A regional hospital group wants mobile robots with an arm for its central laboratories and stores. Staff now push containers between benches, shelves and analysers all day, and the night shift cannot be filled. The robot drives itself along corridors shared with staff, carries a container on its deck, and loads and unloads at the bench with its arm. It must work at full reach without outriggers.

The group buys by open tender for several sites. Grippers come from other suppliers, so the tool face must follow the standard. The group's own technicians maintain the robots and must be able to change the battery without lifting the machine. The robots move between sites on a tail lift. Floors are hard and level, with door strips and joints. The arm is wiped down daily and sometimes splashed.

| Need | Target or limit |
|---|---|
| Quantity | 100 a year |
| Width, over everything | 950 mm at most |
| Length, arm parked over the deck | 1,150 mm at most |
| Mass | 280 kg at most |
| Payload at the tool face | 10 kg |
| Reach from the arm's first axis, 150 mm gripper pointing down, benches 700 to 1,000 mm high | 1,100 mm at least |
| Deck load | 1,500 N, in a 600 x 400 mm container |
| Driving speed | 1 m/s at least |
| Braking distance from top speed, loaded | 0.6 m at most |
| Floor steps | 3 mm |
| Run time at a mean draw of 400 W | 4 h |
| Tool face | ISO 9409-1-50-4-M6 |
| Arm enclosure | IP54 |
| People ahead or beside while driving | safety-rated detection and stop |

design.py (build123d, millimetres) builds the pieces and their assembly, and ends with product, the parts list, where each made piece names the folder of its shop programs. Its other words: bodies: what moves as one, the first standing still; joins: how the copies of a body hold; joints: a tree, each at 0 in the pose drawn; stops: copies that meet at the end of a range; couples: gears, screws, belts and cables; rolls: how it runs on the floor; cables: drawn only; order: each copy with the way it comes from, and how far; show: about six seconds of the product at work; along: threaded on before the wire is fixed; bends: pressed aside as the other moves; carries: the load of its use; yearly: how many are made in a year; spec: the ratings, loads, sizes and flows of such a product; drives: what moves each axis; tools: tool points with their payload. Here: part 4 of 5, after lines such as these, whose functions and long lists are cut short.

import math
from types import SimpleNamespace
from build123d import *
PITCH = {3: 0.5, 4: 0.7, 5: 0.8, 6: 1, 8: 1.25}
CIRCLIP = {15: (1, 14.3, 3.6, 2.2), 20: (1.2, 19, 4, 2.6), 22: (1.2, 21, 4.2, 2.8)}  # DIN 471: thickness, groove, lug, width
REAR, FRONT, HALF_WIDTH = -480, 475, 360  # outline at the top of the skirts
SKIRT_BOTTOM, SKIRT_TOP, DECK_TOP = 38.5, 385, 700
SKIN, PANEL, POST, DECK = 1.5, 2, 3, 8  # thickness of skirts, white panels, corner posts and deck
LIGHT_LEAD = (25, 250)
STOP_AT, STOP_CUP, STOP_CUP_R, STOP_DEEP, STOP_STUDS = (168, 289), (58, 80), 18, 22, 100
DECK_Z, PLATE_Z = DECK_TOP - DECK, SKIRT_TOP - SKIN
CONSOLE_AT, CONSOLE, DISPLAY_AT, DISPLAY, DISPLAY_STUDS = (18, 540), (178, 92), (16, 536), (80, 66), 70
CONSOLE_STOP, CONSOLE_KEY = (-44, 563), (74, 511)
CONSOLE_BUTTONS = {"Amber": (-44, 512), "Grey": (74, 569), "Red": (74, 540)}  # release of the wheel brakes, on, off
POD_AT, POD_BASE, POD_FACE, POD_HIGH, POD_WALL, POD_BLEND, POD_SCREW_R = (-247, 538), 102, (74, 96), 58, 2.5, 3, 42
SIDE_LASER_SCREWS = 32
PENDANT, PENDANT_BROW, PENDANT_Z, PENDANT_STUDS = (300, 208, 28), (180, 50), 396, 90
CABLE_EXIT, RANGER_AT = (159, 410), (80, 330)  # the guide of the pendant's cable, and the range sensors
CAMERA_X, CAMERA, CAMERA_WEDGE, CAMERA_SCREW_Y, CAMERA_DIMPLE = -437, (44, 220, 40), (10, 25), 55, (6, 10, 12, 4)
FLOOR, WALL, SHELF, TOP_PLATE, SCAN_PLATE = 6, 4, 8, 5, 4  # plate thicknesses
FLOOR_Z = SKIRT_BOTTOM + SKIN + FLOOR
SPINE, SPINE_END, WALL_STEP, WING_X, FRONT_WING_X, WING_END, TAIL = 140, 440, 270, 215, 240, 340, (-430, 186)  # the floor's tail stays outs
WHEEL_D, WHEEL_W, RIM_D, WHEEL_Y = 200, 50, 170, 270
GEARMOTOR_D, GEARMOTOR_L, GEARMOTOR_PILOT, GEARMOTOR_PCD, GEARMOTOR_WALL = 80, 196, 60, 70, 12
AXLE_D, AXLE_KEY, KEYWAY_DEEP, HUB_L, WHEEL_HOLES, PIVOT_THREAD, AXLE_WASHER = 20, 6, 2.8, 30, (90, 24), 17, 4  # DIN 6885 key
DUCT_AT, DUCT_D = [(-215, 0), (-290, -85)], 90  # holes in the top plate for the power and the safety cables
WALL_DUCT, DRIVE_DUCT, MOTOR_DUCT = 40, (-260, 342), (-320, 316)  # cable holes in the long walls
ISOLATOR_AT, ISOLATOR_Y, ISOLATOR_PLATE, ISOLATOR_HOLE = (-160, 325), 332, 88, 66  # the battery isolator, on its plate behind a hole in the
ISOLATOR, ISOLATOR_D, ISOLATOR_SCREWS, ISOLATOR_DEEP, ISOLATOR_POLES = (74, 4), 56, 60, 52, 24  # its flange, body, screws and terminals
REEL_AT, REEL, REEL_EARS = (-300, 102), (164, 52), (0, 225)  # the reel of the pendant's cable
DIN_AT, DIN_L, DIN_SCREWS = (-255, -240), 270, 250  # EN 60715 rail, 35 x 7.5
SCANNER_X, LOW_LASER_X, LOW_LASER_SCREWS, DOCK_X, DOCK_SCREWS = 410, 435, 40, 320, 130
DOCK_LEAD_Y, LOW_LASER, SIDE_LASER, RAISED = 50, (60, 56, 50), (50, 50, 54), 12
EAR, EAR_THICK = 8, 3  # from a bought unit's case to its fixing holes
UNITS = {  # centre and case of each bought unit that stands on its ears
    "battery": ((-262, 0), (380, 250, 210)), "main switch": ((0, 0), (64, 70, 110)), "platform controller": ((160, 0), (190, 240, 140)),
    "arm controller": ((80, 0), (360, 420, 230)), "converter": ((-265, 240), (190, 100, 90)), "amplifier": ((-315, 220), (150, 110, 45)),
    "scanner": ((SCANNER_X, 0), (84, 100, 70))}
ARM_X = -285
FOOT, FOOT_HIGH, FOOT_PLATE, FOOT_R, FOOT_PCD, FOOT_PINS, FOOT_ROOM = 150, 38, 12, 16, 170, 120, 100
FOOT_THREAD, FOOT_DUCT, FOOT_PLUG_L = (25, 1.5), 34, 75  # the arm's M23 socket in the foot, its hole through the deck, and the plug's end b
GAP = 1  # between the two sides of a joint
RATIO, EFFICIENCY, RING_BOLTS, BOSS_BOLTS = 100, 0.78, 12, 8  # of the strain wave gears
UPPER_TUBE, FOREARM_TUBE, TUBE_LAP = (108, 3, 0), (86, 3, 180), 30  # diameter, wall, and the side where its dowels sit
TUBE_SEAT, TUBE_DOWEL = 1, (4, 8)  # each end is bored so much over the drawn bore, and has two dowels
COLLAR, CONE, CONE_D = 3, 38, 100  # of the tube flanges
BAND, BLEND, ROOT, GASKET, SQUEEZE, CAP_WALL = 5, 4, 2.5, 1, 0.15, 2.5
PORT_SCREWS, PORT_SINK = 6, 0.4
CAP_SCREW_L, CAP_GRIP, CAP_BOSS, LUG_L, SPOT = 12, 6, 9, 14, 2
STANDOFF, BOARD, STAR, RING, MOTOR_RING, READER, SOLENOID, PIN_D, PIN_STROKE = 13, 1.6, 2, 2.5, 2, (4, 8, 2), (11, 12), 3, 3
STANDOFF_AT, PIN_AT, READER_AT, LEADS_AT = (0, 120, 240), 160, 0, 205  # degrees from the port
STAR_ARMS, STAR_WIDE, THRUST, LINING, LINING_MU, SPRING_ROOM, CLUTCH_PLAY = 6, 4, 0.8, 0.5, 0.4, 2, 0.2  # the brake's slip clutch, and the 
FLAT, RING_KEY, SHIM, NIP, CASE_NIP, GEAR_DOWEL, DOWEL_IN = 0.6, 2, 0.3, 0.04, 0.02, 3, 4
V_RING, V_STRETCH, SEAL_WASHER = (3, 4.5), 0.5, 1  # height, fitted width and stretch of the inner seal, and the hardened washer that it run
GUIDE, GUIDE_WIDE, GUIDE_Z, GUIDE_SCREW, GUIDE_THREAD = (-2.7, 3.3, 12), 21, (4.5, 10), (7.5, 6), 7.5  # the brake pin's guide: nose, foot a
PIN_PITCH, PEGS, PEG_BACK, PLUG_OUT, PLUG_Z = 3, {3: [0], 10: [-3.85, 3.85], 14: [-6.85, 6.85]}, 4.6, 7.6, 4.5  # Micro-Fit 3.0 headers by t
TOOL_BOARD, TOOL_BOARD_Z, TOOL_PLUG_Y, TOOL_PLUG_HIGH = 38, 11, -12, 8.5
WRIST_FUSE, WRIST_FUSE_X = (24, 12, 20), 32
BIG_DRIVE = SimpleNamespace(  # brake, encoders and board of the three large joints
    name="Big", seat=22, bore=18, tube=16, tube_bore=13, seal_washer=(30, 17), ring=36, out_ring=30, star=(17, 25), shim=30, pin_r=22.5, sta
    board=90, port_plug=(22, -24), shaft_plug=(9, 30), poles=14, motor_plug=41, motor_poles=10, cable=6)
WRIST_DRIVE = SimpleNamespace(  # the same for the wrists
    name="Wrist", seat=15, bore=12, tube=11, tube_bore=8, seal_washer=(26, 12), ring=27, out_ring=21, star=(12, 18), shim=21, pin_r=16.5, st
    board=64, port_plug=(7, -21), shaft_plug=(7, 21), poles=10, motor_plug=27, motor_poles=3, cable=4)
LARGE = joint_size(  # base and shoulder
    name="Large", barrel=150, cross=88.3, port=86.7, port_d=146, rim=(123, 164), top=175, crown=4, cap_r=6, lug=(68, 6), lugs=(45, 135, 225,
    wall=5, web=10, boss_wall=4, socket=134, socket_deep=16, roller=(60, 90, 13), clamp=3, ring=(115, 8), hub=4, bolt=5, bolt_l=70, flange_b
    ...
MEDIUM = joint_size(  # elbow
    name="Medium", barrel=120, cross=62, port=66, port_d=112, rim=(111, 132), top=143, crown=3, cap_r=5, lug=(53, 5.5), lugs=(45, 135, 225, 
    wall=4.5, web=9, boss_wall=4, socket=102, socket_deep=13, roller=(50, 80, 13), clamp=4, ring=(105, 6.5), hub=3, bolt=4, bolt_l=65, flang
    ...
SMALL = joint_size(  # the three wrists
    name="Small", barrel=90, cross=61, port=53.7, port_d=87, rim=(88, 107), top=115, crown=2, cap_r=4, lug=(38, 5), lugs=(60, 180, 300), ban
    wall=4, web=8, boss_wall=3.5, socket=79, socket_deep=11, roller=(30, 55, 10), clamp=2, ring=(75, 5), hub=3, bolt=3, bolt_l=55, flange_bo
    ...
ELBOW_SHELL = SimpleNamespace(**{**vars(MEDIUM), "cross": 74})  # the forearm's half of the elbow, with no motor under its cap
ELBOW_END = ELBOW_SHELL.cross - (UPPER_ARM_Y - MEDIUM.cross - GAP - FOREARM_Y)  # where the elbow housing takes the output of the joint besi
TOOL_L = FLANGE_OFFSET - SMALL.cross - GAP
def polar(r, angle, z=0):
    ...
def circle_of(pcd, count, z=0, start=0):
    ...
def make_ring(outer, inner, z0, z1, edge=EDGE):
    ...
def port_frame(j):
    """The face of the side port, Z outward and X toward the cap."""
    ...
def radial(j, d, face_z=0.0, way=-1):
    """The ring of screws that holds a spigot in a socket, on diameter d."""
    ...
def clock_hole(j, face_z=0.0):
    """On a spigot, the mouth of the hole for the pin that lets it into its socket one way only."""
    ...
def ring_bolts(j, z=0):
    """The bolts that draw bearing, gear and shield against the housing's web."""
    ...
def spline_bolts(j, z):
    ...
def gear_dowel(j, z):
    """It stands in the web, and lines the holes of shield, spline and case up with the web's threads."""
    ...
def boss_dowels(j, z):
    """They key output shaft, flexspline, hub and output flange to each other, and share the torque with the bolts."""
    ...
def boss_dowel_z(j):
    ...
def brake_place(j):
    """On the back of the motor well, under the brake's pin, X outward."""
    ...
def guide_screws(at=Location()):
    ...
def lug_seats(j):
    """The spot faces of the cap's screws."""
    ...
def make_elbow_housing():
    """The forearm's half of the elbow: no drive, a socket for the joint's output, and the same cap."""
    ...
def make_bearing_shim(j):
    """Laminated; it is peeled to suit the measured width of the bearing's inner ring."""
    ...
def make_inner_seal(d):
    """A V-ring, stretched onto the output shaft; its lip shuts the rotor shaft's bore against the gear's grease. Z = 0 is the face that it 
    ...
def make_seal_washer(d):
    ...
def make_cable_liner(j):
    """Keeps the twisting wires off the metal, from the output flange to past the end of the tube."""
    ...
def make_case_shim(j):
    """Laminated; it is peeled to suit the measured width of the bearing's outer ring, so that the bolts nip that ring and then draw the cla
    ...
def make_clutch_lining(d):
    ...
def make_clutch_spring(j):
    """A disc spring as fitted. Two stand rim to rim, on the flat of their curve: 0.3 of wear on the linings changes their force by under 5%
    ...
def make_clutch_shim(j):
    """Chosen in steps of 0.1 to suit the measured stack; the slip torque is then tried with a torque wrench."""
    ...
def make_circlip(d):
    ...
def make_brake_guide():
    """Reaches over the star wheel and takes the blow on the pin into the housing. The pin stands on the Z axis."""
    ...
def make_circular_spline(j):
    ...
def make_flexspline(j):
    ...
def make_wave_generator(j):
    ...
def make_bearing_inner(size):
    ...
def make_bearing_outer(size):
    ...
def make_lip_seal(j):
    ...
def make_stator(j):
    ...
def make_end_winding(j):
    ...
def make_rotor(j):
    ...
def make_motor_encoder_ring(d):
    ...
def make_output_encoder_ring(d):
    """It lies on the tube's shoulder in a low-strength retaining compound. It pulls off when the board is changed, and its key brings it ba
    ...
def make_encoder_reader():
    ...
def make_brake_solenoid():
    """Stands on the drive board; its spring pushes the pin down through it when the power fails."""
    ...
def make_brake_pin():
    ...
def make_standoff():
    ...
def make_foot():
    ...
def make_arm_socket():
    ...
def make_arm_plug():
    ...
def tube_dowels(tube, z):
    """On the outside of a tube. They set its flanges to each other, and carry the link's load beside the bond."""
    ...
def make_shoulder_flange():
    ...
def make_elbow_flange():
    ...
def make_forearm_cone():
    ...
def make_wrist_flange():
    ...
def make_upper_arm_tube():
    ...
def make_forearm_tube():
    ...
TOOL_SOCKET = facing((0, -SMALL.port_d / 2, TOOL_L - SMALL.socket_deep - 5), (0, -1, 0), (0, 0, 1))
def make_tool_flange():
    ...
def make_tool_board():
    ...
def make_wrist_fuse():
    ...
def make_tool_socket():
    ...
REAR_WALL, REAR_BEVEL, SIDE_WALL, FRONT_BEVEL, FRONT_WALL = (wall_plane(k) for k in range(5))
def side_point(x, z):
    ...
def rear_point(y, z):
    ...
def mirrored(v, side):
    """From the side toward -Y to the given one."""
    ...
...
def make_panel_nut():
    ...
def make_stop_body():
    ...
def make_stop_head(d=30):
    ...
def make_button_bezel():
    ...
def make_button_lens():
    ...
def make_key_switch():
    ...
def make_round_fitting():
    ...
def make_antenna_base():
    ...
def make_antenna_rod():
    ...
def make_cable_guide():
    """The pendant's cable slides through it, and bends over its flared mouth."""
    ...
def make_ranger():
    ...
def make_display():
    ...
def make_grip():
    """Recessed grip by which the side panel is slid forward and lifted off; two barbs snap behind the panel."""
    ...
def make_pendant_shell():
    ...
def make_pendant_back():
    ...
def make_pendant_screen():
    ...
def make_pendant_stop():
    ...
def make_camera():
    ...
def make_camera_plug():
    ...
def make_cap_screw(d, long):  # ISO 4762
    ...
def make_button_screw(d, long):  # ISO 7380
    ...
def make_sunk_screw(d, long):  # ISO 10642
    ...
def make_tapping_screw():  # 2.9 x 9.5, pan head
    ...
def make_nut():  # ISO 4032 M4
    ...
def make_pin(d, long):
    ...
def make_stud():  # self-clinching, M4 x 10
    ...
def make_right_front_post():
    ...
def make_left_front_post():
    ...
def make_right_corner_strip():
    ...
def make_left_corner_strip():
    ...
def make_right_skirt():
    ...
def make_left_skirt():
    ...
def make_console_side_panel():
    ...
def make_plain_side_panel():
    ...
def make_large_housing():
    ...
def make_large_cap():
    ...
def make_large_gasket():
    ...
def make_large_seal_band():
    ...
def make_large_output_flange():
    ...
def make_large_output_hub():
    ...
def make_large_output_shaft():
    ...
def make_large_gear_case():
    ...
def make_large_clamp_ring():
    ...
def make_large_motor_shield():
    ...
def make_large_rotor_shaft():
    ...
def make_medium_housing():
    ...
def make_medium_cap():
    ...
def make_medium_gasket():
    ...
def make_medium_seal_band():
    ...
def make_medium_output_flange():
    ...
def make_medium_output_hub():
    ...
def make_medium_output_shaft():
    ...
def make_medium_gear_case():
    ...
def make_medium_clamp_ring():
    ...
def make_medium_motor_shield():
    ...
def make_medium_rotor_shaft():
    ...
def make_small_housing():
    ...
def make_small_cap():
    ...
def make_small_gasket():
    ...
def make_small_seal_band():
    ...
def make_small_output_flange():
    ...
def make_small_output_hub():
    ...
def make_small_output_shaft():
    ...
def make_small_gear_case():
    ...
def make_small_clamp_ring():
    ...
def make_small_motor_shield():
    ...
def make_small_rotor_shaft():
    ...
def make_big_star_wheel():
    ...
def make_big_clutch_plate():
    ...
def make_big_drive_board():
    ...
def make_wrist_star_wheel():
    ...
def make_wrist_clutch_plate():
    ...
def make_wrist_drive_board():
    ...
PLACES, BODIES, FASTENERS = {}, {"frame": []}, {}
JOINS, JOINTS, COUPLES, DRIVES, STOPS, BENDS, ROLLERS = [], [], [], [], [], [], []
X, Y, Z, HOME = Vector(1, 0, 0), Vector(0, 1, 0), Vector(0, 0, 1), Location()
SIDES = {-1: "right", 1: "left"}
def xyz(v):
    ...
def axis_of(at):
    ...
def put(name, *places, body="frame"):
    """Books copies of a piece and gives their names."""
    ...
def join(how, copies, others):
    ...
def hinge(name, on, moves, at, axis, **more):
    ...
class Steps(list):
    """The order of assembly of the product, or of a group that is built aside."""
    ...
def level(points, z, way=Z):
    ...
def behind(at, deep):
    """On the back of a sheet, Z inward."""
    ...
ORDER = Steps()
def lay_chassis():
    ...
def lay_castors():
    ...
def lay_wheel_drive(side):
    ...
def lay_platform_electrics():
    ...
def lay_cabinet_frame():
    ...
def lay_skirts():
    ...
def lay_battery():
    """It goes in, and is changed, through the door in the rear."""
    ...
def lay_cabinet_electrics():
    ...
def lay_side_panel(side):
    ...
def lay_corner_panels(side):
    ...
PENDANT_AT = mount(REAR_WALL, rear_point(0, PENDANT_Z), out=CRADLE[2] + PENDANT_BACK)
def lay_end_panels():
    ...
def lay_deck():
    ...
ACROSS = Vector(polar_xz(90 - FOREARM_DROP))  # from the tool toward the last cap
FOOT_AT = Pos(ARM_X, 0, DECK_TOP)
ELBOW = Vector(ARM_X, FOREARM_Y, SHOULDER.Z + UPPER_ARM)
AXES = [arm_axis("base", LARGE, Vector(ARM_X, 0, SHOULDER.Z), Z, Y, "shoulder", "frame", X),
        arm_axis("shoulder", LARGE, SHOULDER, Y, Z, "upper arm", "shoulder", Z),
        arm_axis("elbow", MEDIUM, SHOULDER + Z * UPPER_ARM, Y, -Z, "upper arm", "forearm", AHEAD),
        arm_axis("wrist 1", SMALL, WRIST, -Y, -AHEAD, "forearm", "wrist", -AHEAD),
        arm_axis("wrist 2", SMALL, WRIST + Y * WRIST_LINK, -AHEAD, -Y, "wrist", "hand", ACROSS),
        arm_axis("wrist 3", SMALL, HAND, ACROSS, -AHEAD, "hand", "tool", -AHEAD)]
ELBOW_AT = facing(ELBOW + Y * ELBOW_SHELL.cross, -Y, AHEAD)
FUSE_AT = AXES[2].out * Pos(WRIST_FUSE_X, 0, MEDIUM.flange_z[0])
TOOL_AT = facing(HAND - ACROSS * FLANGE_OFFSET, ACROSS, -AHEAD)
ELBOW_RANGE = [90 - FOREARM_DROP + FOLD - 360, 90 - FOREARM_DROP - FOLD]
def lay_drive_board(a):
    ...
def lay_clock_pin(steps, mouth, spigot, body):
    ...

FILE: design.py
def lay_joint(a):
    """Motor, gear and output bearing go in from the output end; brake, encoders and board from the cap's end. The gear's bolts are class 12.9; all screws get thread locker."""
    j, d, steps, low, deep, spinning, slipping = a.j, a.j.drive, Steps(), -a.cap, a.j.top, f"{a.name} rotor", f"{a.name} clutch"

    def part(name, body=a.housing, z=0, size=j.name):
        return put(f"{size} {name}", (a.out if body == a.output else a.at) * Pos(0, 0, z), body=body)

    def bearing(name, z, turning):
        return part(f"{name} outer ring", z=z) + part(f"{name} inner ring", turning, z)

    def lay_case(onto):
        onto.fit(part("gear case"), low, deep)
        onto.fit(part("case shim"), low)
        onto.fit(bearing("roller bearing", j.roller_z, a.output), low)

    housing = steps.fit(part("housing"))
    steps.dowels(GEAR_DOWEL, j.dowel_l, [behind(a.at * Pos(gear_dowel(j, j.web_z + DOWEL_IN)), 0)], housing, a.housing, deep)
    stator = steps.fit(part("stator") + part("end winding", z=j.stack_z - j.winding) + part("end winding", z=j.stack_z + j.stack), low, deep)
    aside = Steps()
    shaft, rotor = aside.fit(part("rotor shaft", spinning)), aside.fit(part("rotor", spinning), low, 80)
    rear, front = aside.fit(bearing("ball bearing", j.rear_z, spinning), a.cap), aside.fit(bearing("ball bearing", j.front_z, spinning), low)
    steps.group(f"{a.name} rotor on its shaft", aside, low, deep)
    aside = Steps()
    shield, seal = aside.fit(part("motor shield")), aside.fit(part("lip seal"), low)
    steps.group(f"{a.name} shield", aside, low, deep)
    output = Steps()
    cup = output.fit(part("flexspline", a.output))
    tube = output.fit(part("output shaft", a.output), a.cap)
    hub = output.fit(part("output hub", a.output), low)
    output.dowels(*j.boss_dowel, [a.out * Pos(p) for p in boss_dowels(j, boss_dowel_z(j))], tube + hub, a.output, deep)
    inner_seal = output.fit(part("inner seal", a.output, j.spline_z - SEAL_WASHER, d.name), a.cap, deep)
    cam = Steps()
    generator, washer = cam.fit(part("wave generator", spinning)), cam.fit(part("seal washer", spinning, j.spline_z, d.name), low)
    # The gear is meshed on the bench, in view: the circular spline drops over the still round cup, both centred by case and bearing (the elbow's by a fixture),
    # and the wave generator is pressed in last while it is turned. The meshed set then slides onto the rotor shaft's flats, up to its shoulder.
    gear = Steps()
    if not j.collar:
        lay_case(gear)
    gear.group(f"{a.name} flexspline", output, a.cap, deep)
    gear.fit(part("circular spline"), a.cap, deep)
    gear.group(f"{a.name} wave generator", cam, a.cap, deep)
    steps.group(f"{a.name} gear", gear, low, deep)
    if j.collar:
        steps.screws("Cap", j.bolt, j.spline_w + 6, [behind(a.at * Pos(p), 0) for p in spline_bolts(j, j.spline_z)], a.housing, deep, "blackened steel")
        lay_case(steps)
    steps.fit(part("clamp ring"), low)
    steps.screws("Cap", j.bolt, j.bolt_l, [behind(a.at * Pos(p), 0) for p in ring_bolts(j, j.roller_z - j.clamp)], a.housing, finish="blackened steel")
    steps.fit(part("bearing shim", a.output), low)
    flange = steps.fit(part("output flange", a.output), low)
    steps.screws("Cap", j.flange_bolt, j.flange_bolt_l, [behind(a.out * Pos(p), 0) for p in circle_of(j.boss_pcd, BOSS_BOLTS, j.flange_seat)], a.output, j.flange_bolt_l + 20, "blackened steel")
    lay_clock_pin(steps, a.out * clock_hole(j, -GAP), flange, a.output)
    liner = steps.fit(part("cable liner", a.output), low, deep)
    steps.fit(part("clutch plate", spinning, j.clutch_z, d.name), a.cap)
    steps.fit(part("clutch lining", spinning, j.star_z - LINING, d.name), a.cap)
    star = steps.fit(part("star wheel", slipping, j.star_z, d.name), a.cap)
    lining = steps.fit(part("clutch lining", spinning, j.star_z + STAR, d.name), a.cap)
    steps.fit(part("clutch plate", spinning, j.spring_z - THRUST, d.name), a.cap)
    steps.fit(part("clutch spring", spinning, j.spring_z), a.cap)
    steps.fit(put(f"{j.name} clutch spring", behind(a.at * Pos(0, 0, j.clip_z), j.clutch_shim), body=spinning), a.cap)
    steps.fit(part("clutch shim", spinning, j.clip_z), a.cap)
    join("snap", steps.fit(part("circlip", spinning, j.clip_z, d.name), a.cap), shaft)
    ring = steps.fit(part("motor encoder ring", spinning, j.ring_z, d.name), a.cap)
    steps.each("Brake guide", [a.at * brake_place(j)], a.housing, 70)
    steps.screws("Countersunk", 3, 16, guide_screws(a.at * brake_place(j) * Pos(0, 0, GUIDE_Z[1] - 0.1)), a.housing)
    posts = [a.at * Pos(polar(d.standoff_r, angle, j.back_z)) for angle in STANDOFF_AT]
    steps.each("Standoff", posts, a.housing, 60)
    steps.group(f"{a.name} board", lay_drive_board(a), a.cap)
    steps.screws("Button", 3, 6, [at * Pos(0, 0, STANDOFF + BOARD) for at in posts], a.housing)
    out_ring = steps.fit(part("output encoder ring", a.output, j.out_ring_z, d.name), a.cap)
    band = steps.fit(part("seal band"), in_place="opened")
    for how, copies, others in (("glue", stator[:1] + rear[:1], housing), ("glue", rotor + ring + generator, shaft), ("glue", washer, generator), ("glue", liner + out_ring, tube),
                                ("press", inner_seal, tube), ("press", rear[1:] + front[1:], shaft), ("press", band, housing), ("press", seal, shield)):
        join(how, copies, others)
    carried = a.name in ("base", "shoulder")  # these two stand on their outputs, and their housings turn
    hinge(a.name, *((a.output, a.housing) if carried else (a.housing, a.output)), a.at.position, a.cap, range=ELBOW_RANGE if j is MEDIUM else [-360, 360])
    hinge(spinning, a.housing, spinning, a.at.position, a.cap)
    hinge(slipping, spinning, slipping, a.at.position, a.cap, holds_by=lining + star)
    COUPLES.append({"follows": spinning, "drive": a.name, "ratio": RATIO if carried else -RATIO, "between": generator + cup, "unit": True})
    DRIVES.append({"joint": a.name, "by": stator[:1] + rotor, "rated": j.rated, "peak": j.peak, "speed": j.speed, "brake": True})
    return steps


def lay_port_screws(j, face, body, d=0, long=0, **where):
    ORDER.screws("Countersunk", j.port_screw[0], long or j.port_screw[1], [face * at * Pos(0, 0, -PORT_SINK) for at in radial(j, d or j.port_d, **where)], body)


def lay_tube(name, size, near, far, body):
    """A tube with a flange bonded and dowelled into each end. An end is the flange, its joint's size, the port, and how far from the port the tube begins."""
    (_, _, first, start), steps = near, Steps()
    tube = steps.fit(put(name, first * Pos(0, 0, start), body=body))
    for piece, j, at, start in (near, far):
        flange = steps.fit(put(piece, at, body=body), -axis_of(at))
        join("glue", flange, tube)
        steps.dowels(*TUBE_DOWEL, [at * p * Pos(0, 0, -TUBE_DOWEL[1]) for p in tube_dowels(size, start + TUBE_LAP / 2)], flange, body)
        lay_clock_pin(steps, at * clock_hole(j), flange, body)
    ORDER.group(name.lower(), steps, axis_of(first))


def lay_cap(j, at, body):
    ORDER.fit(put(f"{j.name} gasket", at, body=body), axis_of(at), 70)
    ORDER.fit(put(f"{j.name} cap", at, body=body), axis_of(at), 70)
    ORDER.screws("Cap", 3, CAP_SCREW_L, [at * Pos(x, y, z + CAP_GRIP) for x, y, z in lug_seats(j)], body, 60)


def lay_arm():
    base, shoulder, elbow, wrist_1, wrist_2, wrist_3 = AXES
    port = {a.name: a.at * port_frame(a.j) for a in AXES}
    steps = Steps()
    steps.fit(put("Foot", FOOT_AT))
    steps.fit(put("Arm socket", FOOT_AT), -Z)
    ORDER.group("foot", steps, Z)
    ORDER.screws("Cap", 8, 35, level(arm_holes(FOOT_PCD, 4, 45), DECK_TOP + FOOT_PLATE))
    ORDER.fit(put("Arm plug", FOOT_AT), path=[[0, 0, -50], [0, -HALF_WIDTH - 40, 0]])
    ORDER.group("base joint", lay_joint(base), Z)
    lay_port_screws(LARGE, FOOT_AT, "frame", face_z=FOOT_HIGH)
    ORDER.group("shoulder joint", lay_joint(shoulder), Y)
    lay_port_screws(LARGE, port["base"], "shoulder")
    lay_tube("Upper arm tube", UPPER_TUBE, ("Shoulder flange", LARGE, port["shoulder"], COLLAR), ("Elbow flange", MEDIUM, port["elbow"], COLLAR), "upper arm")
    lay_port_screws(LARGE, port["shoulder"], "upper arm")
    ORDER.group("elbow joint", lay_joint(elbow), Z)
    lay_port_screws(MEDIUM, port["elbow"], "upper arm")
    join("glue", ORDER.fit(put("Wrist fuse", FUSE_AT, body="forearm"), -Y), ["Medium output flange-1"])
    ORDER.fit(put("Elbow housing", ELBOW_AT, body="forearm"), -Y)
    lay_port_screws(MEDIUM, ELBOW_AT, "forearm", MEDIUM.barrel, 16, face_z=ELBOW_END, way=1)
    lay_tube("Forearm tube", FOREARM_TUBE, ("Forearm cone", MEDIUM, ELBOW_AT * port_frame(ELBOW_SHELL), CONE), ("Wrist flange", SMALL, port["wrist 1"], COLLAR), "forearm")
    lay_port_screws(MEDIUM, ELBOW_AT * port_frame(ELBOW_SHELL), "forearm")
    for a in (wrist_1, wrist_2, wrist_3):
        ORDER.group(f"{a.name} joint", lay_joint(a), -a.port)
        lay_port_screws(SMALL, port[a.name], a.housing)
    steps = Steps()
    flange = steps.fit(put("Tool flange", TOOL_AT, body="tool"))
    join("glue", steps.each("Tool board", [TOOL_AT * Pos(0, 0, TOOL_BOARD_Z)], "tool"), flange)
    steps.each("Tool socket", [TOOL_AT * TOOL_SOCKET], "tool")
    ORDER.group("tool flange", steps, -ACROSS)
    lay_port_screws(SMALL, TOOL_AT, "tool", face_z=TOOL_L)
    for j, at, body in [(a.j, a.at, a.housing) for a in AXES] + [(MEDIUM, ELBOW_AT, "forearm")]:
        lay_cap(j, at, body)


lay_chassis()
for hand in SIDES:
    lay_wheel_drive(hand)
lay_castors()
lay_platform_electrics()
lay_cabinet_frame()
lay_skirts()
lay_battery()
lay_cabinet_electrics()
for hand in SIDES:
    lay_corner_panels(hand)
lay_end_panels()
lay_deck()
lay_arm()
for hand in SIDES:
    lay_side_panel(hand)


CABLES = []  # the ties that hold them along the walls are not drawn


def cable(d, *points, finish="black PVC"):
    """Straight runs between the points, with a bend of over three diameters at each. A point is on the frame, or is (body, point)."""
    stops = [(p[0], Vector(p[1])) if isinstance(p, tuple) and isinstance(p[0], str) else ("frame", Vector(p)) for p in points]
    ways = [(b - a).normalized() for (_, a), (_, b) in zip(stops, stops[1:])]
    through = [(*stops[0], ways[0])]
    for (body, p), u, v in zip(stops[1:], ways, ways[1:]):
        reach = bend_radius(d) * math.tan(math.radians(u.get_angle(v)) / 2)
        through += [(body, p - u * reach, u), (body, p + v * reach, v)] if reach > 0.01 else [(body, p, u)]
    through.append((*stops[-1], ways[-1]))
    CABLES.append({"d": d, "finish": finish, "through": [[body, xyz(p), xyz(way)] for body, p, way in through]})


def bend_radius(d):
    return 3.1 * d


def plug(unit, k, z=FLOOR_Z):
    (x, y), (_, _, high) = UNITS[unit]
    return Vector(x + PLUGS[unit][k][0], y + PLUGS[unit][k][1], z + high + PLUG_HIGH)


def at_height(p, z):
    return Vector(p.X, p.Y, z)


def terminal(unit, x, row):
    """A terminal on the outer (-1) or inner (1) step of a unit on the mounting rail."""
    centre, (_, wide, high) = RAIL_UNITS[unit]
    return Vector(centre + x, DIN_AT[1] + row * (wide / 2 - 6), PLATE_Z + high - 7.5)


ROUTER_PORTS = {"platform controller": (12, 28), "camera": (0, 28), "left laser": (-12, 28), "arm controller": (12, 4), "display": (12, -24), "right laser": (-12, -24)}


def router_port(link):
    """On the router's top."""
    (centre, (_, _, high)), (x, y) = RAIL_UNITS["Router"], ROUTER_PORTS[link]
    return Vector(centre + x, DIN_AT[1] + y, PLATE_Z + high + 4.5)


def bridge(d, start, end, z, *between, **more):
    """Up from one socket, along at height z, and down into another."""
    cable(d, start, at_height(start, z), *[(x, y, z) for x, y in between], at_height(end, z), end, **more)


NOSE_LANE = WALL_STEP - 5.5  # between the platform controller and the scanner plate


def lay_platform_cables():
    plus, minus, coil, cabinet_plus, cabinet_minus, signals, low_laser, scans, network, *pairs = (plug("platform controller", k) for k in range(len(PLUGS["platform controller"])))
    for end, way in ((plug("battery", 0), -1), (plug("main switch", 0), 1)):
        pole = Vector(ISOLATOR_AT[0] + way * ISOLATOR_POLES / 2, ISOLATOR_Y - ISOLATOR_DEEP, ISOLATOR_AT[1])
        cable(10, pole, (pole.X, end.Y, pole.Z), at_height(end, pole.Z), end, finish="red PVC")
    bridge(10, plug("main switch", 1), plus, 260, finish="red PVC")
    bridge(10, plug("battery", 1), minus, 310)
    bridge(4, coil, plug("main switch", 2), 230)
    runs = [(low_laser, 5, 62, [(LOW_LASER_X - LOW_LASER[1] / 2, low_laser.Y, 62)], "black"), (scans, 5, 128, [(SCANNER_X - UNITS["scanner"][1][0] / 2, scans.Y, 128)], "green")]
    runs += [(dock, 8, 110, [(DOCK_X, dock.Y, 110), (DOCK_X, dock.Y, FLOOR_Z - FLOOR)], colour) for dock, colour in zip(pairs[0:2], ("red", "black"))]
    for start, d, z, ends, colour in runs:
        cable(d, start, at_height(start, 235), (NOSE_LANE, start.Y, 235), (NOSE_LANE, start.Y, z), *ends, finish=f"{colour} PVC")
    (_, z), (_, wide, high) = UNITS["amplifier"]
    for side, drive, light, ranger in zip(SIDES, pairs[2:4], pairs[4:6], pairs[6:8]):
        y, motor = side * (SPINE + high / 3), Vector(0, side * (GEARMOTOR_Y + 30 - GEARMOTOR_L), WHEEL_D / 2 + GEARMOTOR_D / 2 + 12)
        bridge(8, drive, Vector(DRIVE_DUCT[0], y, z + wide / 2), DRIVE_DUCT[1], (DRIVE_DUCT[0], drive.Y))
        cable(8, (MOTOR_DUCT[0], y, z + wide / 2), *[(u, v, MOTOR_DUCT[1]) for u, v in ((MOTOR_DUCT[0], y), (MOTOR_DUCT[0], motor.Y), (-130, motor.Y))], finish="orange PUR")
        CABLES[-1]["through"].append([f"{SIDES[side]} carrier", xyz(motor), xyz(-Z)])  # a free bow for the suspension
        cable(4, light, at_height(light, LIGHT_LEAD[1]), (LIGHT_LEAD[0], light.Y, LIGHT_LEAD[1]), mirrored(side_point(*LIGHT_LEAD), side))
        cable(4, ranger, at_height(ranger, 290), (-380, ranger.Y, 290), (-380, side * RANGER_AT[0], RANGER_AT[1]), (REAR + 36, side * RANGER_AT[0], RANGER_AT[1]))
    for d, start, end, low, high, finish in ((10, cabinet_plus, plug("converter", 0, PLATE_Z), 345, 520, "red PVC"), (10, cabinet_minus, plug("converter", 1, PLATE_Z), 345, 520, "black PVC"),
                                             (6, signals, terminal("Safety controller", 37, 1), 345, 560, "yellow PVC")):
        cable(d, start, at_height(start, low), (end.X, start.Y, low), (end.X, start.Y, high), at_height(end, high), end, finish=finish)
    riser, end = Vector(DUCT_AT[0][0] - 10, network.Y, 360), router_port("platform controller")
    cable(5, network, at_height(network, riser.Z), riser, at_height(riser, 572), (riser.X, end.Y, 572), at_height(end, 572), end, finish="green PVC")


def lay_safety_cables():
    """Side stop buttons, scanner and the amplifiers' safe torque off, each straight to the safety controller."""
    lane, low, (_, z), (_, wide, high) = 362, DRIVE_DUCT[1] + 10, *UNITS["amplifier"]
    stops = [[(STOP_AT[0], side * y, height) for y, height in ((HALF_WIDTH - STOP_DEEP - 34, STOP_AT[1]), (105, STOP_AT[1]), (105, lane))] for side in SIDES]
    scanner = [(SCANNER_X - UNITS["scanner"][1][0] / 2, -25, 145), (NOSE_LANE, -25, 145), (NOSE_LANE, -25, lane), (NOSE_LANE, -90, lane)]
    drives = [[(DRIVE_DUCT[0] - 10, *p) for p in ((side * (SPINE + high / 3), z + wide / 2), (side * (SPINE + high / 3), low), (y, low))] for side, y in zip(SIDES, (-115, -75))]
    for k, run in enumerate([*stops, scanner, *drives]):
        end, (_, y, height) = terminal("Safety controller", -10 * k, 1), run[-1]
        riser = min(y, -65)
        cable(4, *run, *[(end.X, v, height) for v in dict.fromkeys((y, riser))], (end.X, riser, 520), at_height(end, 520), end, finish="yellow PVC")


def lay_start_cables():
    """From the main switch's start output, behind the isolator, through key and on button to its coil."""
    feed, coil, key, on = plug("main switch", 4), plug("main switch", 3), *(side_point(*at) + Y * 26 for at in (CONSOLE_KEY, CONSOLE_BUTTONS["Grey"]))
    for start, (x, y), z, end, lane in ((feed, (-300, -56), 600, key + Vector(4, 0, -3), -300), (coil, (-280, -50), 606, on + Z * 3, -312)):
        cable(2.5, start, at_height(start, 330), (start.X, y, 330), (x, y, 330), (x, y, z), (x, lane, z), (end.X, lane, z), (end.X, lane, end.Z), end, finish="red PVC")
    start, end = key + Vector(3, 0, 4), on + Vector(3, 0, -4)
    cable(2.5, start, start + Y * 24, end + Y * 24, end, finish="red PVC")


ARM_CONTROLLER_X = [UNITS["arm controller"][0][0] + s * UNITS["arm controller"][1][0] / 2 for s in (-1, 1)]


def lay_cabinet_cables():
    back, front = ARM_CONTROLLER_X
    supply, minus, logic = (plug("converter", k, PLATE_Z) for k in (2, 3, 4))
    feed, load = terminal("Arm contactor", -8, 1), terminal("Arm contactor", SECOND_CONTACTOR + 8, 1)
    bridge(8, supply, feed, 540, (supply.X, -150), (feed.X, -150), finish="red PVC")
    bridge(8, terminal("Arm contactor", 8, -1), terminal("Arm contactor", SECOND_CONTACTOR + 14, -1), 505, finish="red PVC")
    cable(8, load, at_height(load, 520), (back, -195, 520), finish="red PVC")
    cable(8, minus, at_height(minus, 560), (minus.X, 175, 560), (back, 175, 560))
    cable(4, logic, at_height(logic, 545), (logic.X, 190, 545), (back, 190, 545), finish="red PVC")
    stop = terminal("Safety controller", 22, 1)
    cable(5, stop, at_height(stop, 580), (stop.X, -150, 580), (back, -150, 580), finish="yellow PVC")
    bridge(3, terminal("Safety controller", 32, -1), terminal("Arm contactor", -14, -1), 510)
    bridge(3, terminal("Safety controller", 43, 1), terminal("Arm contactor", SECOND_CONTACTOR - 14, 1), 505)
    bridge(4, terminal("Safety controller", -33, -1), terminal("Router", 8, -1), 510, finish="green PVC")
    start = router_port("arm controller")
    cable(5, start, at_height(start, 590), (start.X, -170, 590), (back, -170, 590), finish="green PVC")
    display = side_point(*DISPLAY_AT) + Y * 20
    for start, end, finish in ((display, router_port("display"), "green PVC"), (side_point(*CONSOLE_STOP) + Y * 32, terminal("Safety controller", 2, -1), "yellow PVC")):
        cable(4, start, (start.X, end.Y, start.Z), at_height(end, start.Z), end, finish=finish)
    for at in (CONSOLE_KEY, *CONSOLE_BUTTONS.values()):
        start, end = side_point(*at) + Y * 26, display + (side_point(*at) - side_point(*DISPLAY_AT)) * 0.35
        cable(2.5, start, start + Y * 16, end + Y * 22, end)
    near, far, pod = router_port("right laser"), router_port("left laser"), side_point(*POD_AT)
    cable(4, pod, pod + Y * 40, (near.X, pod.Y + 40, pod.Z), at_height(near, pod.Z), near, finish="green PVC")
    cable(4, mirrored(pod, 1), mirrored(pod + Y * 60, 1), (far.X, -pod.Y - 60, 620), at_height(far, 620), far, finish="green PVC")
    for side, end, fan in zip(SIDES, (terminal("Router", -10, -1), terminal("Router", -15, 1)), FAN_AT):
        root, turn = (mirrored(ANTENNA_AT - REAR_BEVEL.z_dir * deep, side) for deep in (20, 35))
        cable(3, root, turn, at_height(turn, 505), *([(end.X, 170, 505)] if side > 0 else []), at_height(end, 505), end)
        root, turn = (mirrored(SOUNDER_AT - FRONT_BEVEL.z_dir * deep, side) for deep in (20, 45))
        cable(3, root, turn, (front + 50, side * 170, turn.Z), (front, side * 170, turn.Z))
        root, turn = (fan - FRONT_WALL.z_dir * (PANEL + deep) for deep in (25, 50))
        cable(2.5, root, turn, (front, turn.Y, turn.Z))
    end = router_port("camera")
    cable(5, (CAMERA_X, 0, DECK_TOP + sum(CAMERA_WEDGE) / 2), (CAMERA_X, 0, 635), (end.X, 0, 635), at_height(end, 635), end, finish="green PVC")
    start, mouth = (PENDANT_AT * Pos(60, 0, PENDANT[2] / 2)).position, rear_point(*CABLE_EXIT)
    cable(7, start, start - Z * 40, (start.X, mouth.Y, start.Z - 40), (start.X, mouth.Y, mouth.Z), (REEL_AT[0] - REEL[0] / 2 + EAR, mouth.Y, mouth.Z))  # the rest of its 4.5 m is on the reel
    hub = Vector(*REEL_AT, PLATE_Z + REEL[1] + PLUG_HIGH)
    cable(7, hub, at_height(hub, 575), (hub.X + 60, mouth.Y, 575), (back, mouth.Y, 575))


def local(a, point, body=None):
    return body or a.housing, (a.at * Pos(point)).position


def through_shaft(a, d):
    """From a plug on a joint's board in a half turn round its capacitors and up under the cap, and down the hollow shaft, where it twists."""
    j, (x, y), aside = a.j, a.j.drive.shaft_plug, -1.5
    low, over, loop = j.board_z + BOARD + PLUG_Z, j.top - CAP_WALL - j.crown / 3 - d / 2, 2.3 * bend_radius(j.drive.cable)
    turn = Vector(loop, y - math.sqrt(loop ** 2 - (over - low) ** 2))
    points = (x, y, low), (loop, y, low), at_height(turn, over), at_height(turn.normalized() * aside, over)
    return [local(a, p) for p in points] + [local(a, (0, 0, 10), a.output)]


def through_port(a, lift=0):
    """From a plug on a joint's board over its edge and down past the motor, toward the port."""
    z, (x, y), d = a.j.board_z + BOARD + PLUG_Z, a.j.drive.port_plug, a.j.drive.cable
    drop = (a.j.drive.board + d) / 2 + d / 3
    return [local(a, p) for p in ((x, y, z), (drop, y, z + d / 4), (drop, 0, a.j.cross + lift))]


def motor_lead(a, d, k):
    """One of three that run side by side from the winding up through the motor well, and round the board's edge into their plug."""
    j, drive, high = a.j, a.j.drive, a.j.board_z + BOARD + PLUG_Z / 2
    turn, low, close, apart = drive.motor_plug + PLUG_OUT + bend_radius(d) + 0.2, high - 2 * bend_radius(d) - 0.4, k * d, k * PIN_PITCH
    points = (drive.leads_r, close, j.stack_z + j.stack + j.winding), (drive.leads_r, close, low), (turn, apart, low), (turn, apart, high), (drive.motor_plug, apart, high)
    return [local(a, Vector(p).rotate(Axis.Z, LEADS_AT)) for p in points]


def lay_arm_cables():
    # A run has fine-stranded ETFE wires: for each pole of the motor supply five of 0.75 mm2 up to the elbow and three of 0.5 mm2 beyond it, a pair for the unswitched
    # supply, and a thin bus pair. Their crimped contacts are threaded first and then latched into the plug. They lie loose, with slack to twist a turn each way,
    # and are drawn as one round cable
    base, shoulder, elbow, wrist_1, wrist_2, wrist_3 = AXES
    big, thin = BIG_DRIVE.cable, WRIST_DRIVE.cable
    cable(9, (ARM_X, 0, DECK_TOP - FOOT_PLUG_L), (ARM_X, 0, 590), (ARM_CONTROLLER_X[0], 0, 590))
    cable(big, *through_shaft(base, big), (ARM_X, 0, DECK_TOP + 8))
    cable(big, *through_port(base), *through_shaft(shoulder, big)[::-1])
    cable(big, *through_port(shoulder, 14), *through_port(elbow, 14)[::-1])
    inlet, outlet = ((FUSE_AT * Pos(s * WRIST_FUSE[0] / 4, 0, -WRIST_FUSE[2])).position for s in (-1, 1))
    cable(thin, *through_shaft(elbow, thin), *[("forearm", p) for p in (ELBOW, Vector(inlet.X, ELBOW.Y, inlet.Z), inlet)])
    cable(thin, ("forearm", outlet), ("forearm", Vector(outlet.X, ELBOW.Y, outlet.Z)), *through_port(wrist_1)[::-1])
    cable(thin, *through_shaft(wrist_1, thin), *through_port(wrist_2)[::-1])
    cable(thin, *through_shaft(wrist_2, thin), *through_port(wrist_3)[::-1])
    cable(3, *through_shaft(wrist_3, thin), ("tool", (TOOL_AT * Pos(0, 0, TOOL_BOARD_Z + BOARD + TOOL_PLUG_HIGH)).position))  # the unswitched supply and the bus only
    cable(3, *[("tool", (TOOL_AT * TOOL_SOCKET * Pos(0, 0, z)).position) for z in (-TOOL_PLUG_Y - SMALL.port_d / 2, -6)])
    for a in AXES:
        for k, colour in enumerate(("red", "white", "black"), -1):
            cable(1.5, *motor_lead(a, 1.5, k), finish=f"{colour} PTFE")  # 0.75 mm2; the three big joints have three wires a phase, drawn as one


lay_platform_cables()
lay_safety_cables()
lay_start_cables()
lay_cabinet_cables()
lay_arm_cables()


def placed(name, piece):
    return [at * piece for at in PLACES[name]]


if __name__ == "__main__":
    assembly = Compound(children=[
        *placed("Floor", make_floor()),  # Floor
        *placed("Long wall", make_long_wall()),  # Long wall
        *placed("Wing wall", make_wing_wall()),  # Wing wall
        *placed("Front wing wall", make_front_wing_wall()),  # Front wing wall
        *placed("Pivot cheek", make_pivot_cheek()),  # Pivot cheek
        *placed("Castor shelf", make_castor_shelf()),  # Castor shelf
        *placed("Isolator plate", make_isolator_plate()),  # Isolator plate
        *placed("Shelf gusset", make_shelf_gusset()),  # Shelf gusset
        *placed("Top bar", make_top_bar()),  # Top bar
        *placed("Scanner plate", make_scanner_plate()),  # Scanner plate
        *placed("Door post", make_door_post()),  # Door post
        *placed("Battery hook", make_battery_hook()),  # Battery hook
        *placed("Battery key", make_battery_key()),  # Battery key
        *placed("Battery rail", make_battery_rail()),  # Battery rail
        *placed("Top plate", make_top_plate()),  # Top plate
        *placed("Upright", make_upright()),  # Upright
        *placed("Deck rail", make_deck_rail()),  # Deck rail
        *placed("Arm plate", make_arm_plate()),  # Arm plate
        *placed("Rear post", make_rear_post()),  # Rear post
        *placed("Right front post", make_right_front_post()),  # Right front post
        *placed("Left front post", make_left_front_post()),  # Left front post
        *placed("Wheel carrier", make_wheel_carrier()),  # Wheel carrier
        *placed("Castor arm", make_castor_arm()),  # Castor arm
        *placed("Flanged bush", make_flanged_bush()),  # Flanged bush
        *placed("Pivot pin", make_pivot_pin()),  # Pivot pin
        *placed("Wheel", make_wheel()),  # Wheel
        *placed("Right skirt", make_right_skirt()),  # Right skirt
        *placed("Left skirt", make_left_skirt()),  # Left skirt
        *placed("Battery door", make_battery_door()),  # Battery door
        *placed("Upper nose skirt", make_upper_nose_skirt()),  # Upper nose skirt
        *placed("Lower nose skirt", make_lower_nose_skirt()),  # Lower nose skirt
        *placed("Slot liner", make_slot_liner()),  # Slot liner
        *placed("Side light", make_side_light()),  # Side light
        *placed("Stop cup", make_stop_cup()),  # Stop cup
        *placed("Console side panel", make_console_side_panel()),  # Console side panel
        *placed("Plain side panel", make_plain_side_panel()),  # Plain side panel
        *placed("Panel rail", make_panel_rail()),  # Panel rail
        *placed("Panel button", make_panel_button()),  # Panel button
        *placed("Right corner strip", make_right_corner_strip()),  # Right corner strip
        *placed("Left corner strip", make_left_corner_strip()),  # Left corner strip
        *placed("Console plate", make_console_plate()),  # Console plate
        *placed("Rear corner panel", make_rear_corner_panel()),  # Rear corner panel
        *placed("Front corner panel", make_front_corner_panel()),  # Front corner panel
        *placed("Front panel", make_front_panel()),  # Front panel
        *placed("Rear panel", make_rear_panel()),  # Rear panel
        *placed("Laser pod", make_laser_pod()),  # Laser pod
        *placed("Pendant cradle", make_pendant_cradle()),  # Pendant cradle
        *placed("Deck", make_deck()),  # Deck
        *placed("Camera bracket", make_camera_bracket()),  # Camera bracket
        *placed("Foot", make_foot()),  # Foot
        *placed("Shoulder flange", make_shoulder_flange()),  # Shoulder flange
        *placed("Upper arm tube", make_upper_arm_tube()),  # Upper arm tube
        *placed("Elbow flange", make_elbow_flange()),  # Elbow flange
        *placed("Elbow housing", make_elbow_housing()),  # Elbow housing
        *placed("Forearm cone", make_forearm_cone()),  # Forearm cone
        *placed("Forearm tube", make_forearm_tube()),  # Forearm tube
        *placed("Wrist flange", make_wrist_flange()),  # Wrist flange
        *placed("Tool flange", make_tool_flange()),  # Tool flange
        *placed("Brake guide", make_brake_guide()),  # Brake guide
        *placed("Large housing", make_large_housing()),  # Large housing
        *placed("Large cap", make_large_cap()),  # Large cap
        *placed("Large gasket", make_large_gasket()),  # Large gasket
        *placed("Large seal band", make_large_seal_band()),  # Large seal band
        *placed("Large output flange", make_large_output_flange()),  # Large output flange
        *placed("Large output hub", make_large_output_hub()),  # Large output hub
        *placed("Large output shaft", make_large_output_shaft()),  # Large output shaft
        *placed("Large gear case", make_large_gear_case()),  # Large gear case
        *placed("Large clamp ring", make_large_clamp_ring()),  # Large clamp ring
        *placed("Large motor shield", make_large_motor_shield()),  # Large motor shield
        *placed("Large rotor shaft", make_large_rotor_shaft()),  # Large rotor shaft
        *placed("Large stator", make_stator(LARGE)),  # Large stator
        *placed("Large end winding", make_end_winding(LARGE)),  # Large end winding
        *placed("Large rotor", make_rotor(LARGE)),  # Large rotor
        *placed("Large circular spline", make_circular_spline(LARGE)),  # Large circular spline
        *placed("Large flexspline", make_flexspline(LARGE)),  # Large flexspline
        *placed("Large wave generator", make_wave_generator(LARGE)),  # Large wave generator

        *placed("Large lip seal", make_lip_seal(LARGE)),  # Large lip seal
        *placed("Large bearing shim", make_bearing_shim(LARGE)),  # Large bearing shim
        *placed("Large case shim", make_case_shim(LARGE)),  # Large case shim
        *placed("Large clutch spring", make_clutch_spring(LARGE)),  # Large clutch spring
        *placed("Large clutch shim", make_clutch_shim(LARGE)),  # Large clutch shim
        *placed("Large cable liner", make_cable_liner(LARGE)),  # Large cable liner
        *placed("Large ball bearing outer ring", make_bearing_outer(LARGE.ball)),  # Large ball bearing outer ring
        *placed("Large ball bearing inner ring", make_bearing_inner(LARGE.ball)),  # Large ball bearing inner ring
        *placed("Large roller bearing outer ring", make_bearing_outer(LARGE.roller)),  # Large roller bearing outer ring
        *placed("Large roller bearing inner ring", make_bearing_inner(LARGE.roller)),  # Large roller bearing inner ring
        *placed("Medium housing", make_medium_housing()),  # Medium housing
        *placed("Medium cap", make_medium_cap()),  # Medium cap
        *placed("Medium gasket", make_medium_gasket()),  # Medium gasket
        *placed("Medium seal band", make_medium_seal_band()),  # Medium seal band
        *placed("Medium output flange", make_medium_output_flange()),  # Medium output flange
        *placed("Medium output hub", make_medium_output_hub()),  # Medium output hub
        *placed("Medium output shaft", make_medium_output_shaft()),  # Medium output shaft
        *placed("Medium gear case", make_medium_gear_case()),  # Medium gear case
        *placed("Medium clamp ring", make_medium_clamp_ring()),  # Medium clamp ring
        *placed("Medium motor shield", make_medium_motor_shield()),  # Medium motor shield
        *placed("Medium rotor shaft", make_medium_rotor_shaft()),  # Medium rotor shaft
        *placed("Medium stator", make_stator(MEDIUM)),  # Medium stator
        *placed("Medium end winding", make_end_winding(MEDIUM)),  # Medium end winding
        *placed("Medium rotor", make_rotor(MEDIUM)),  # Medium rotor
        *placed("Medium circular spline", make_circular_spline(MEDIUM)),  # Medium circular spline
        *placed("Medium flexspline", make_flexspline(MEDIUM)),  # Medium flexspline
        *placed("Medium wave generator", make_wave_generator(MEDIUM)),  # Medium wave generator
        *placed("Medium lip seal", make_lip_seal(MEDIUM)),  # Medium lip seal
        *placed("Medium bearing shim", make_bearing_shim(MEDIUM)),  # Medium bearing shim
        *placed("Medium case shim", make_case_shim(MEDIUM)),  # Medium case shim
        *placed("Medium clutch spring", make_clutch_spring(MEDIUM)),  # Medium clutch spring
        *placed("Medium clutch shim", make_clutch_shim(MEDIUM)),  # Medium clutch shim
        *placed("Medium cable liner", make_cable_liner(MEDIUM)),  # Medium cable liner
        *placed("Medium ball bearing outer ring", make_bearing_outer(MEDIUM.ball)),  # Medium ball bearing outer ring
        *placed("Medium ball bearing inner ring", make_bearing_inner(MEDIUM.ball)),  # Medium ball bearing inner ring
        *placed("Medium roller bearing outer ring", make_bearing_outer(MEDIUM.roller)),  # Medium roller bearing outer ring
        *placed("Medium roller bearing inner ring", make_bearing_inner(MEDIUM.roller)),  # Medium roller bearing inner ring
        *placed("Small housing", make_small_housing()),  # Small housing
        *placed("Small cap", make_small_cap()),  # Small cap
        *placed("Small gasket", make_small_gasket()),  # Small gasket
        *placed("Small seal band", make_small_seal_band()),  # Small seal band
        *placed("Small output flange", make_small_output_flange()),  # Small output flange
        *placed("Small output hub", make_small_output_hub()),  # Small output hub
        *placed("Small output shaft", make_small_output_shaft()),  # Small output shaft
        *placed("Small gear case", make_small_gear_case()),  # Small gear case
        *placed("Small clamp ring", make_small_clamp_ring()),  # Small clamp ring
        *placed("Small motor shield", make_small_motor_shield()),  # Small motor shield
        *placed("Small rotor shaft", make_small_rotor_shaft()),  # Small rotor shaft
        *placed("Small stator", make_stator(SMALL)),  # Small stator
        *placed("Small end winding", make_end_winding(SMALL)),  # Small end winding
        *placed("Small rotor", make_rotor(SMALL)),  # Small rotor
        *placed("Small circular spline", make_circular_spline(SMALL)),  # Small circular spline
        *placed("Small flexspline", make_flexspline(SMALL)),  # Small flexspline
        *placed("Small wave generator", make_wave_generator(SMALL)),  # Small wave generator
        *placed("Small lip seal", make_lip_seal(SMALL)),  # Small lip seal
        *placed("Small bearing shim", make_bearing_shim(SMALL)),  # Small bearing shim
        *placed("Small case shim", make_case_shim(SMALL)),  # Small case shim
        *placed("Small clutch spring", make_clutch_spring(SMALL)),  # Small clutch spring
        *placed("Small clutch shim", make_clutch_shim(SMALL)),  # Small clutch shim
        *placed("Small cable liner", make_cable_liner(SMALL)),  # Small cable liner
        *placed("Small ball bearing outer ring", make_bearing_outer(SMALL.ball)),  # Small ball bearing outer ring
        *placed("Small ball bearing inner ring", make_bearing_inner(SMALL.ball)),  # Small ball bearing inner ring
        *placed("Small roller bearing outer ring", make_bearing_outer(SMALL.roller)),  # Small roller bearing outer ring
        *placed("Small roller bearing inner ring", make_bearing_inner(SMALL.roller)),  # Small roller bearing inner ring
        *placed("Big star wheel", make_big_star_wheel()),  # Big star wheel
        *placed("Big clutch plate", make_big_clutch_plate()),  # Big clutch plate
        *placed("Big clutch lining", make_clutch_lining(BIG_DRIVE)),  # Big clutch lining
        *placed("Big circlip", make_circlip(BIG_DRIVE.seat)),  # Big circlip
        *placed("Big inner seal", make_inner_seal(BIG_DRIVE)),  # Big inner seal
        *placed("Big seal washer", make_seal_washer(BIG_DRIVE)),  # Big seal washer
        *placed("Big drive board", make_big_drive_board()),  # Big drive board
        *placed("Big motor encoder ring", make_motor_encoder_ring(BIG_DRIVE)),  # Big motor encoder ring
        *placed("Big output encoder ring", make_output_encoder_ring(BIG_DRIVE)),  # Big output encoder ring
        *placed("Wrist star wheel", make_wrist_star_wheel()),  # Wrist star wheel
        *placed("Wrist clutch plate", make_wrist_clutch_plate()),  # Wrist clutch plate
        *placed("Wrist clutch lining", make_clutch_lining(WRIST_DRIVE)),  # Wrist clutch lining
        *placed("Wrist circlip", make_circlip(WRIST_DRIVE.seat)),  # Wrist circlip
        *placed("Wrist inner seal", make_inner_seal(WRIST_DRIVE)),  # Wrist inner seal
        *placed("Wrist seal washer", make_seal_washer(WRIST_DRIVE)),  # Wrist seal washer
        *placed("Wrist drive board", make_wrist_drive_board()),  # Wrist drive board
        *placed("Wrist motor encoder ring", make_motor_encoder_ring(WRIST_DRIVE)),  # Wrist motor encoder ring
        *placed("Wrist output encoder ring", make_output_encoder_ring(WRIST_DRIVE)),  # Wrist output encoder ring
        *placed("Encoder reader", make_encoder_reader()),  # Encoder reader
        *placed("Brake solenoid", make_brake_solenoid()),  # Brake solenoid
        *placed("Brake pin", make_brake_pin()),  # Brake pin
        *placed("Standoff", make_standoff()),  # Standoff
        *placed("Arm socket", make_arm_socket()),  # Arm socket
        *placed("Arm plug", make_arm_plug()),  # Arm plug
        *placed("Wrist fuse", make_wrist_fuse()),  # Wrist fuse
        *placed("Tool board", make_tool_board()),  # Tool board
        *placed("Tool socket", make_tool_socket()),  # Tool socket
        *placed("Castor plate", make_castor_plate()),  # Castor plate
        *placed("Castor fork", make_castor_fork()),  # Castor fork
        *placed("Castor wheel", make_castor_wheel()),  # Castor wheel
        *placed("Gearmotor", make_gearmotor()),  # Gearmotor
        *placed("Gearmotor shaft", make_gearmotor_shaft()),  # Gearmotor shaft
        *placed("Tyre", make_tyre()),  # Tyre
        *placed("Rocker buffer", make_rocker_buffer()),  # Rocker buffer
        *placed("Dock contacts", make_dock_contacts()),  # Dock contacts
        *placed("Light ring", make_light_ring()),  # Light ring
        *placed("Fan", make_fan()),  # Fan
        *placed("Fan guard", make_fan_guard()),  # Fan guard
        *placed("Panel nut", make_panel_nut()),  # Panel nut
        *placed("Button bezel", make_button_bezel()),  # Button bezel
        *placed("Key switch", make_key_switch()),  # Key switch
        *placed("Antenna rod", make_antenna_rod()),  # Antenna rod
        *placed("Display", make_display()),  # Display
        *placed("Pendant back", make_pendant_back()),  # Pendant back
        *placed("Pendant shell", make_pendant_shell()),  # Pendant shell
        *placed("Pendant screen", make_pendant_screen()),  # Pendant screen
        *placed("Pendant stop", make_pendant_stop()),  # Pendant stop
        *placed("Camera", make_camera()),  # Camera
        *placed("Camera plug", make_camera_plug()),  # Camera plug
        *placed("Tapping screw", make_tapping_screw()),  # Tapping screw
        *placed("Battery", make_battery()),  # Battery
        *placed("Isolator body", make_isolator_body()),  # Isolator body
        *placed("Isolator knob", make_isolator_knob()),  # Isolator knob
        *placed("Main switch", make_unit("main switch")),  # Main switch
        *placed("Platform controller", make_unit("platform controller")),  # Platform controller
        *placed("Wheel amplifier", make_unit("amplifier")),  # Wheel amplifier
        *placed("Arm controller", make_unit("arm controller", RAISED)),  # Arm controller
        *placed("Converter", make_unit("converter")),  # Converter
        *placed("Safety scanner", make_scanner()),  # Safety scanner
        *placed("Low laser", make_laser(*LOW_LASER, LOW_LASER_SCREWS)),  # Low laser
        *placed("Side laser", make_laser(*SIDE_LASER, SIDE_LASER_SCREWS)),  # Side laser
        *placed("Mounting rail", make_din_rail()),  # Mounting rail
        *placed("Router", make_rail_unit("Router")),  # Router
        *placed("Safety controller", make_rail_unit("Safety controller")),  # Safety controller
        *placed("Arm contactor", make_rail_unit("Arm contactor")),  # Arm contactor
        *placed("Stop button body", make_stop_body()),  # Stop button body
        *placed("Console stop head", make_stop_head()),  # Console stop head
        *placed("Side stop head", make_stop_head()),  # Side stop head
        *placed("Amber button", make_button_lens()),  # Amber button
        *placed("Grey button", make_button_lens()),  # Grey button
        *placed("Red button", make_button_lens()),  # Red button
        *placed("Antenna base", make_antenna_base()),  # Antenna base
        *placed("Sounder", make_round_fitting()),  # Sounder
        *placed("Cable guide", make_cable_guide()),  # Cable guide
        *placed("Cable reel", make_cable_reel()),  # Cable reel
        *placed("Range sensor", make_ranger()),  # Range sensor
        *placed("Panel grip", make_grip()),  # Panel grip
        *placed("Wall grommet", make_grommet(WALL_DUCT, WALL)),  # Wall grommet
        *placed("Duct grommet", make_grommet(DUCT_D, TOP_PLATE)),  # Duct grommet
        *placed("Axle washer", make_ring(30, 8.4, 0, AXLE_WASHER, 0)),  # Axle washer
        *placed("Nut M4", make_nut()),  # Nut M4
        *placed("Panel stud", make_stud()),  # Panel stud
        *placed("Skirt stud", make_stud()),  # Skirt stud
        *placed("Dowel pin", make_pin(8, 20)),  # Dowel pin
        *placed("Dowel 3x8", make_pin(3, 8)),  # Dowel 3x8
        *placed("Dowel 3x20", make_pin(3, 20)),  # Dowel 3x20
        *placed("Dowel 3x24", make_pin(3, 24)),  # Dowel 3x24
        *placed("Dowel 3x26", make_pin(3, 26)),  # Dowel 3x26
        *placed("Dowel 4x8", make_pin(4, 8)),  # Dowel 4x8
        *placed("Dowel 4x28", make_pin(4, 28)),  # Dowel 4x28
        *placed("Dowel 5x32", make_pin(5, 32)),  # Dowel 5x32
        *placed("Button screw M3x6", make_button_screw(3, 6)),  # Button screw M3x6
        *placed("Button screw M4x6", make_button_screw(4, 6)),  # Button screw M4x6
        *placed("Button screw M4x8", make_button_screw(4, 8)),  # Button screw M4x8
        *placed("Button screw M4x10", make_button_screw(4, 10)),  # Button screw M4x10
        *placed("Button screw M4x12", make_button_screw(4, 12)),  # Button screw M4x12
        *placed("Button screw M4x35", make_button_screw(4, 35)),  # Button screw M4x35
        *placed("Button screw M5x6", make_button_screw(5, 6)),  # Button screw M5x6
        *placed("Button screw M5x14", make_button_screw(5, 14)),  # Button screw M5x14
        *placed("Cap screw M3x12", make_cap_screw(3, 12)),  # Cap screw M3x12
        *placed("Cap screw M3x55", make_cap_screw(3, 55)),  # Cap screw M3x55
        *placed("Cap screw M4x8", make_cap_screw(4, 8)),  # Cap screw M4x8
        *placed("Cap screw M4x16", make_cap_screw(4, 16)),  # Cap screw M4x16
        *placed("Cap screw M4x30", make_cap_screw(4, 30)),  # Cap screw M4x30
        *placed("Cap screw M4x65", make_cap_screw(4, 65)),  # Cap screw M4x65
        *placed("Cap screw M5x8", make_cap_screw(5, 8)),  # Cap screw M5x8
        *placed("Cap screw M5x35", make_cap_screw(5, 35)),  # Cap screw M5x35
        *placed("Cap screw M5x70", make_cap_screw(5, 70)),  # Cap screw M5x70
        *placed("Cap screw M6x10", make_cap_screw(6, 10)),  # Cap screw M6x10
        *placed("Cap screw M6x20", make_cap_screw(6, 20)),  # Cap screw M6x20
        *placed("Cap screw M6x40", make_cap_screw(6, 40)),  # Cap screw M6x40
        *placed("Cap screw M8x12", make_cap_screw(8, 12)),  # Cap screw M8x12
        *placed("Cap screw M8x16", make_cap_screw(8, 16)),  # Cap screw M8x16
        *placed("Cap screw M8x35", make_cap_screw(8, 35)),  # Cap screw M8x35
        *placed("Cap screw M8x40", make_cap_screw(8, 40)),  # Cap screw M8x40
        *placed("Cap screw M8x45", make_cap_screw(8, 45)),  # Cap screw M8x45
        *placed("Countersunk screw M3x16", make_sunk_screw(3, 16)),  # Countersunk screw M3x16
        *placed("Countersunk screw M4x10", make_sunk_screw(4, 10)),  # Countersunk screw M4x10
        *placed("Countersunk screw M5x12", make_sunk_screw(5, 12)),  # Countersunk screw M5x12
        *placed("Countersunk screw M5x16", make_sunk_screw(5, 16)),  # Countersunk screw M5x16
        *placed("Countersunk screw M6x16", make_sunk_screw(6, 16)),  # Countersunk screw M6x16
    ])


# ================================================================ product
BLUE_GREY, WHITE, DARK, BLACK, LIGHT_BLUE, ORANGE = "#8592a1", "#d9d9d7", "#38393a", "#141414", "#a9bccd", "#c8803f"
ALUMINIUM, SHEET_ALUMINIUM, STEEL, SHEET_STEEL = "aluminium 6061-T6", "aluminium 5052-H32", "mild steel S235", "steel DC01"
ANODISED = "#8f8c8a anodised aluminium"


def made(material, finish, *names):
    return {name: {"folder": name.lower().replace(" ", "_"), "material": material, "finish": finish} for name in names}


def bought(sold_as, parts, **more):
    """The parts of one bought unit: name, material, finish, grams, and its threads if it has any."""
    return {name: {"bought": sold_as, "material": material, "finish": finish, "grams": grams, **({"threads": threads[0]} if threads else {}), **more} for name, material, finish, grams, *threads in parts}


def threads(d, points, z0, z1, male=False, pitch=0):
    return [{"male": male, "d": d, "pitch": pitch or PITCH[d], "from": [p[0], p[1], z0], "to": [p[0], p[1], z1]} for p in points]


def sizes(*names):
    return [f"{j.name} {name}" for j in (LARGE, MEDIUM, SMALL) for name in names]


def joint_parts(j, motor_grams, gear_torques, gear_grams, roller_grams, ball):
    motor = f"frameless torque motor {j.stator} x {j.stack}, bore {j.rotor_bore}, {j.torque} N m, 48 V"
    gear = f"strain wave reducer, high-torque cup component set {j.gear}, {RATIO} to 1, input bore and boss holes to order, " + "{} N m average, {} N m peak".format(*gear_torques)
    rings = ("outer", "inner")
    return {
        **bought(motor, zip((f"{j.name} {n}" for n in ("stator", "end winding", "rotor")), ("laminated silicon steel", "copper, potted", "steel ring with neodymium magnets"), ("steel", "copper", "nickel"), motor_grams)),
        **bought(gear, zip((f"{j.name} {n}" for n in ("circular spline", "flexspline", "wave generator")), ("cast iron", "alloy steel", "bearing steel"), ("grey steel", "bright steel", "bright steel"), gear_grams)),
        **bought("crossed roller bearing {} x {} x {}, sealed".format(*j.roller), [(f"{j.name} roller bearing {n} ring", "bearing steel", "ground steel", g) for n, g in zip(rings, roller_grams)]),
        **{f"{j.name} ball bearing {n} ring": {"bought": ball, "material": "bearing steel", "finish": "ground steel"} for n in rings},
        f"{j.name} bearing shim": {"bought": f"laminated peel shim {j.roller[0]} x {j.roller[0] + 7} x 0.5, layers of 0.025", "material": "stainless steel 304", "finish": "stainless steel"},
        f"{j.name} case shim": {"bought": f"laminated peel shim {j.roller[1] - 8} x {j.roller[1] - 1} x 0.5, layers of 0.025", "material": "stainless steel 304", "finish": "stainless steel"},
        f"{j.name} clutch spring": {"bought": f"clutch disc spring {2 * j.drive.star[0]} x {j.drive.seat + CLUTCH_PLAY} x {j.disc[0]}, {j.disc[1]} free, {j.clutch_force} N at {j.disc[2]}",
                                    "material": "spring steel", "finish": "blackened steel"},
        f"{j.name} clutch shim": {"bought": f"shim ring DIN 988 {j.drive.seat} x {j.drive.shim} x {j.clutch_shim:g}", "material": "spring steel", "finish": "bright steel"},
        f"{j.name} cable liner": {"bought": f"polyamide sleeving {j.drive.tube_bore} x {j.drive.tube_bore - 1}, cut to length", "material": "PA12", "finish": "white plastic"},
        f"{j.name} lip seal": {"bought": f"rotary shaft seal {j.ball[0]} x {j.seal[0]} x {j.seal[1]}, NBR", "material": "rubber NBR", "finish": "black rubber"}}


def drive_parts(d):
    thick, groove, _, _ = CIRCLIP[d.seat]
    ring, track = "absolute magnetic encoder ring {} x {} x {}, track {} wide at its rim", "stainless steel with a ferrite track"
    return {f"{d.name} {name}": {"bought": sold_as, "material": material, "finish": finish} for name, sold_as, material, finish in (
        ("motor encoder ring", ring.format(d.ring, d.seat, MOTOR_RING, READER[0]), track, "dark grey"),
        ("output encoder ring", ring.format(d.out_ring, d.tube - 1, RING, READER[0]) + ", on a keyed hub", track, "dark grey"),
        ("clutch lining", f"friction washer {2 * d.star[0]} x {d.seat} x {LINING}, dry, mu {LINING_MU}", "aramid and phenolic resin", "brown plastic"),
        ("circlip", f"shaft circlip DIN 471 {d.seat} x {thick}, groove {groove} x {thick + 0.1:g}", "spring steel", "blackened steel"),
        ("inner seal", f"V-ring seal, form A, for a shaft of {d.tube}, NBR", "rubber NBR", "black rubber"),
        ("seal washer", "axial bearing washer AS {1} x {0} x 1, hardened and polished".format(*d.seal_washer), "spring steel", "bright steel"))}


CENTRE = [(0, 0)]
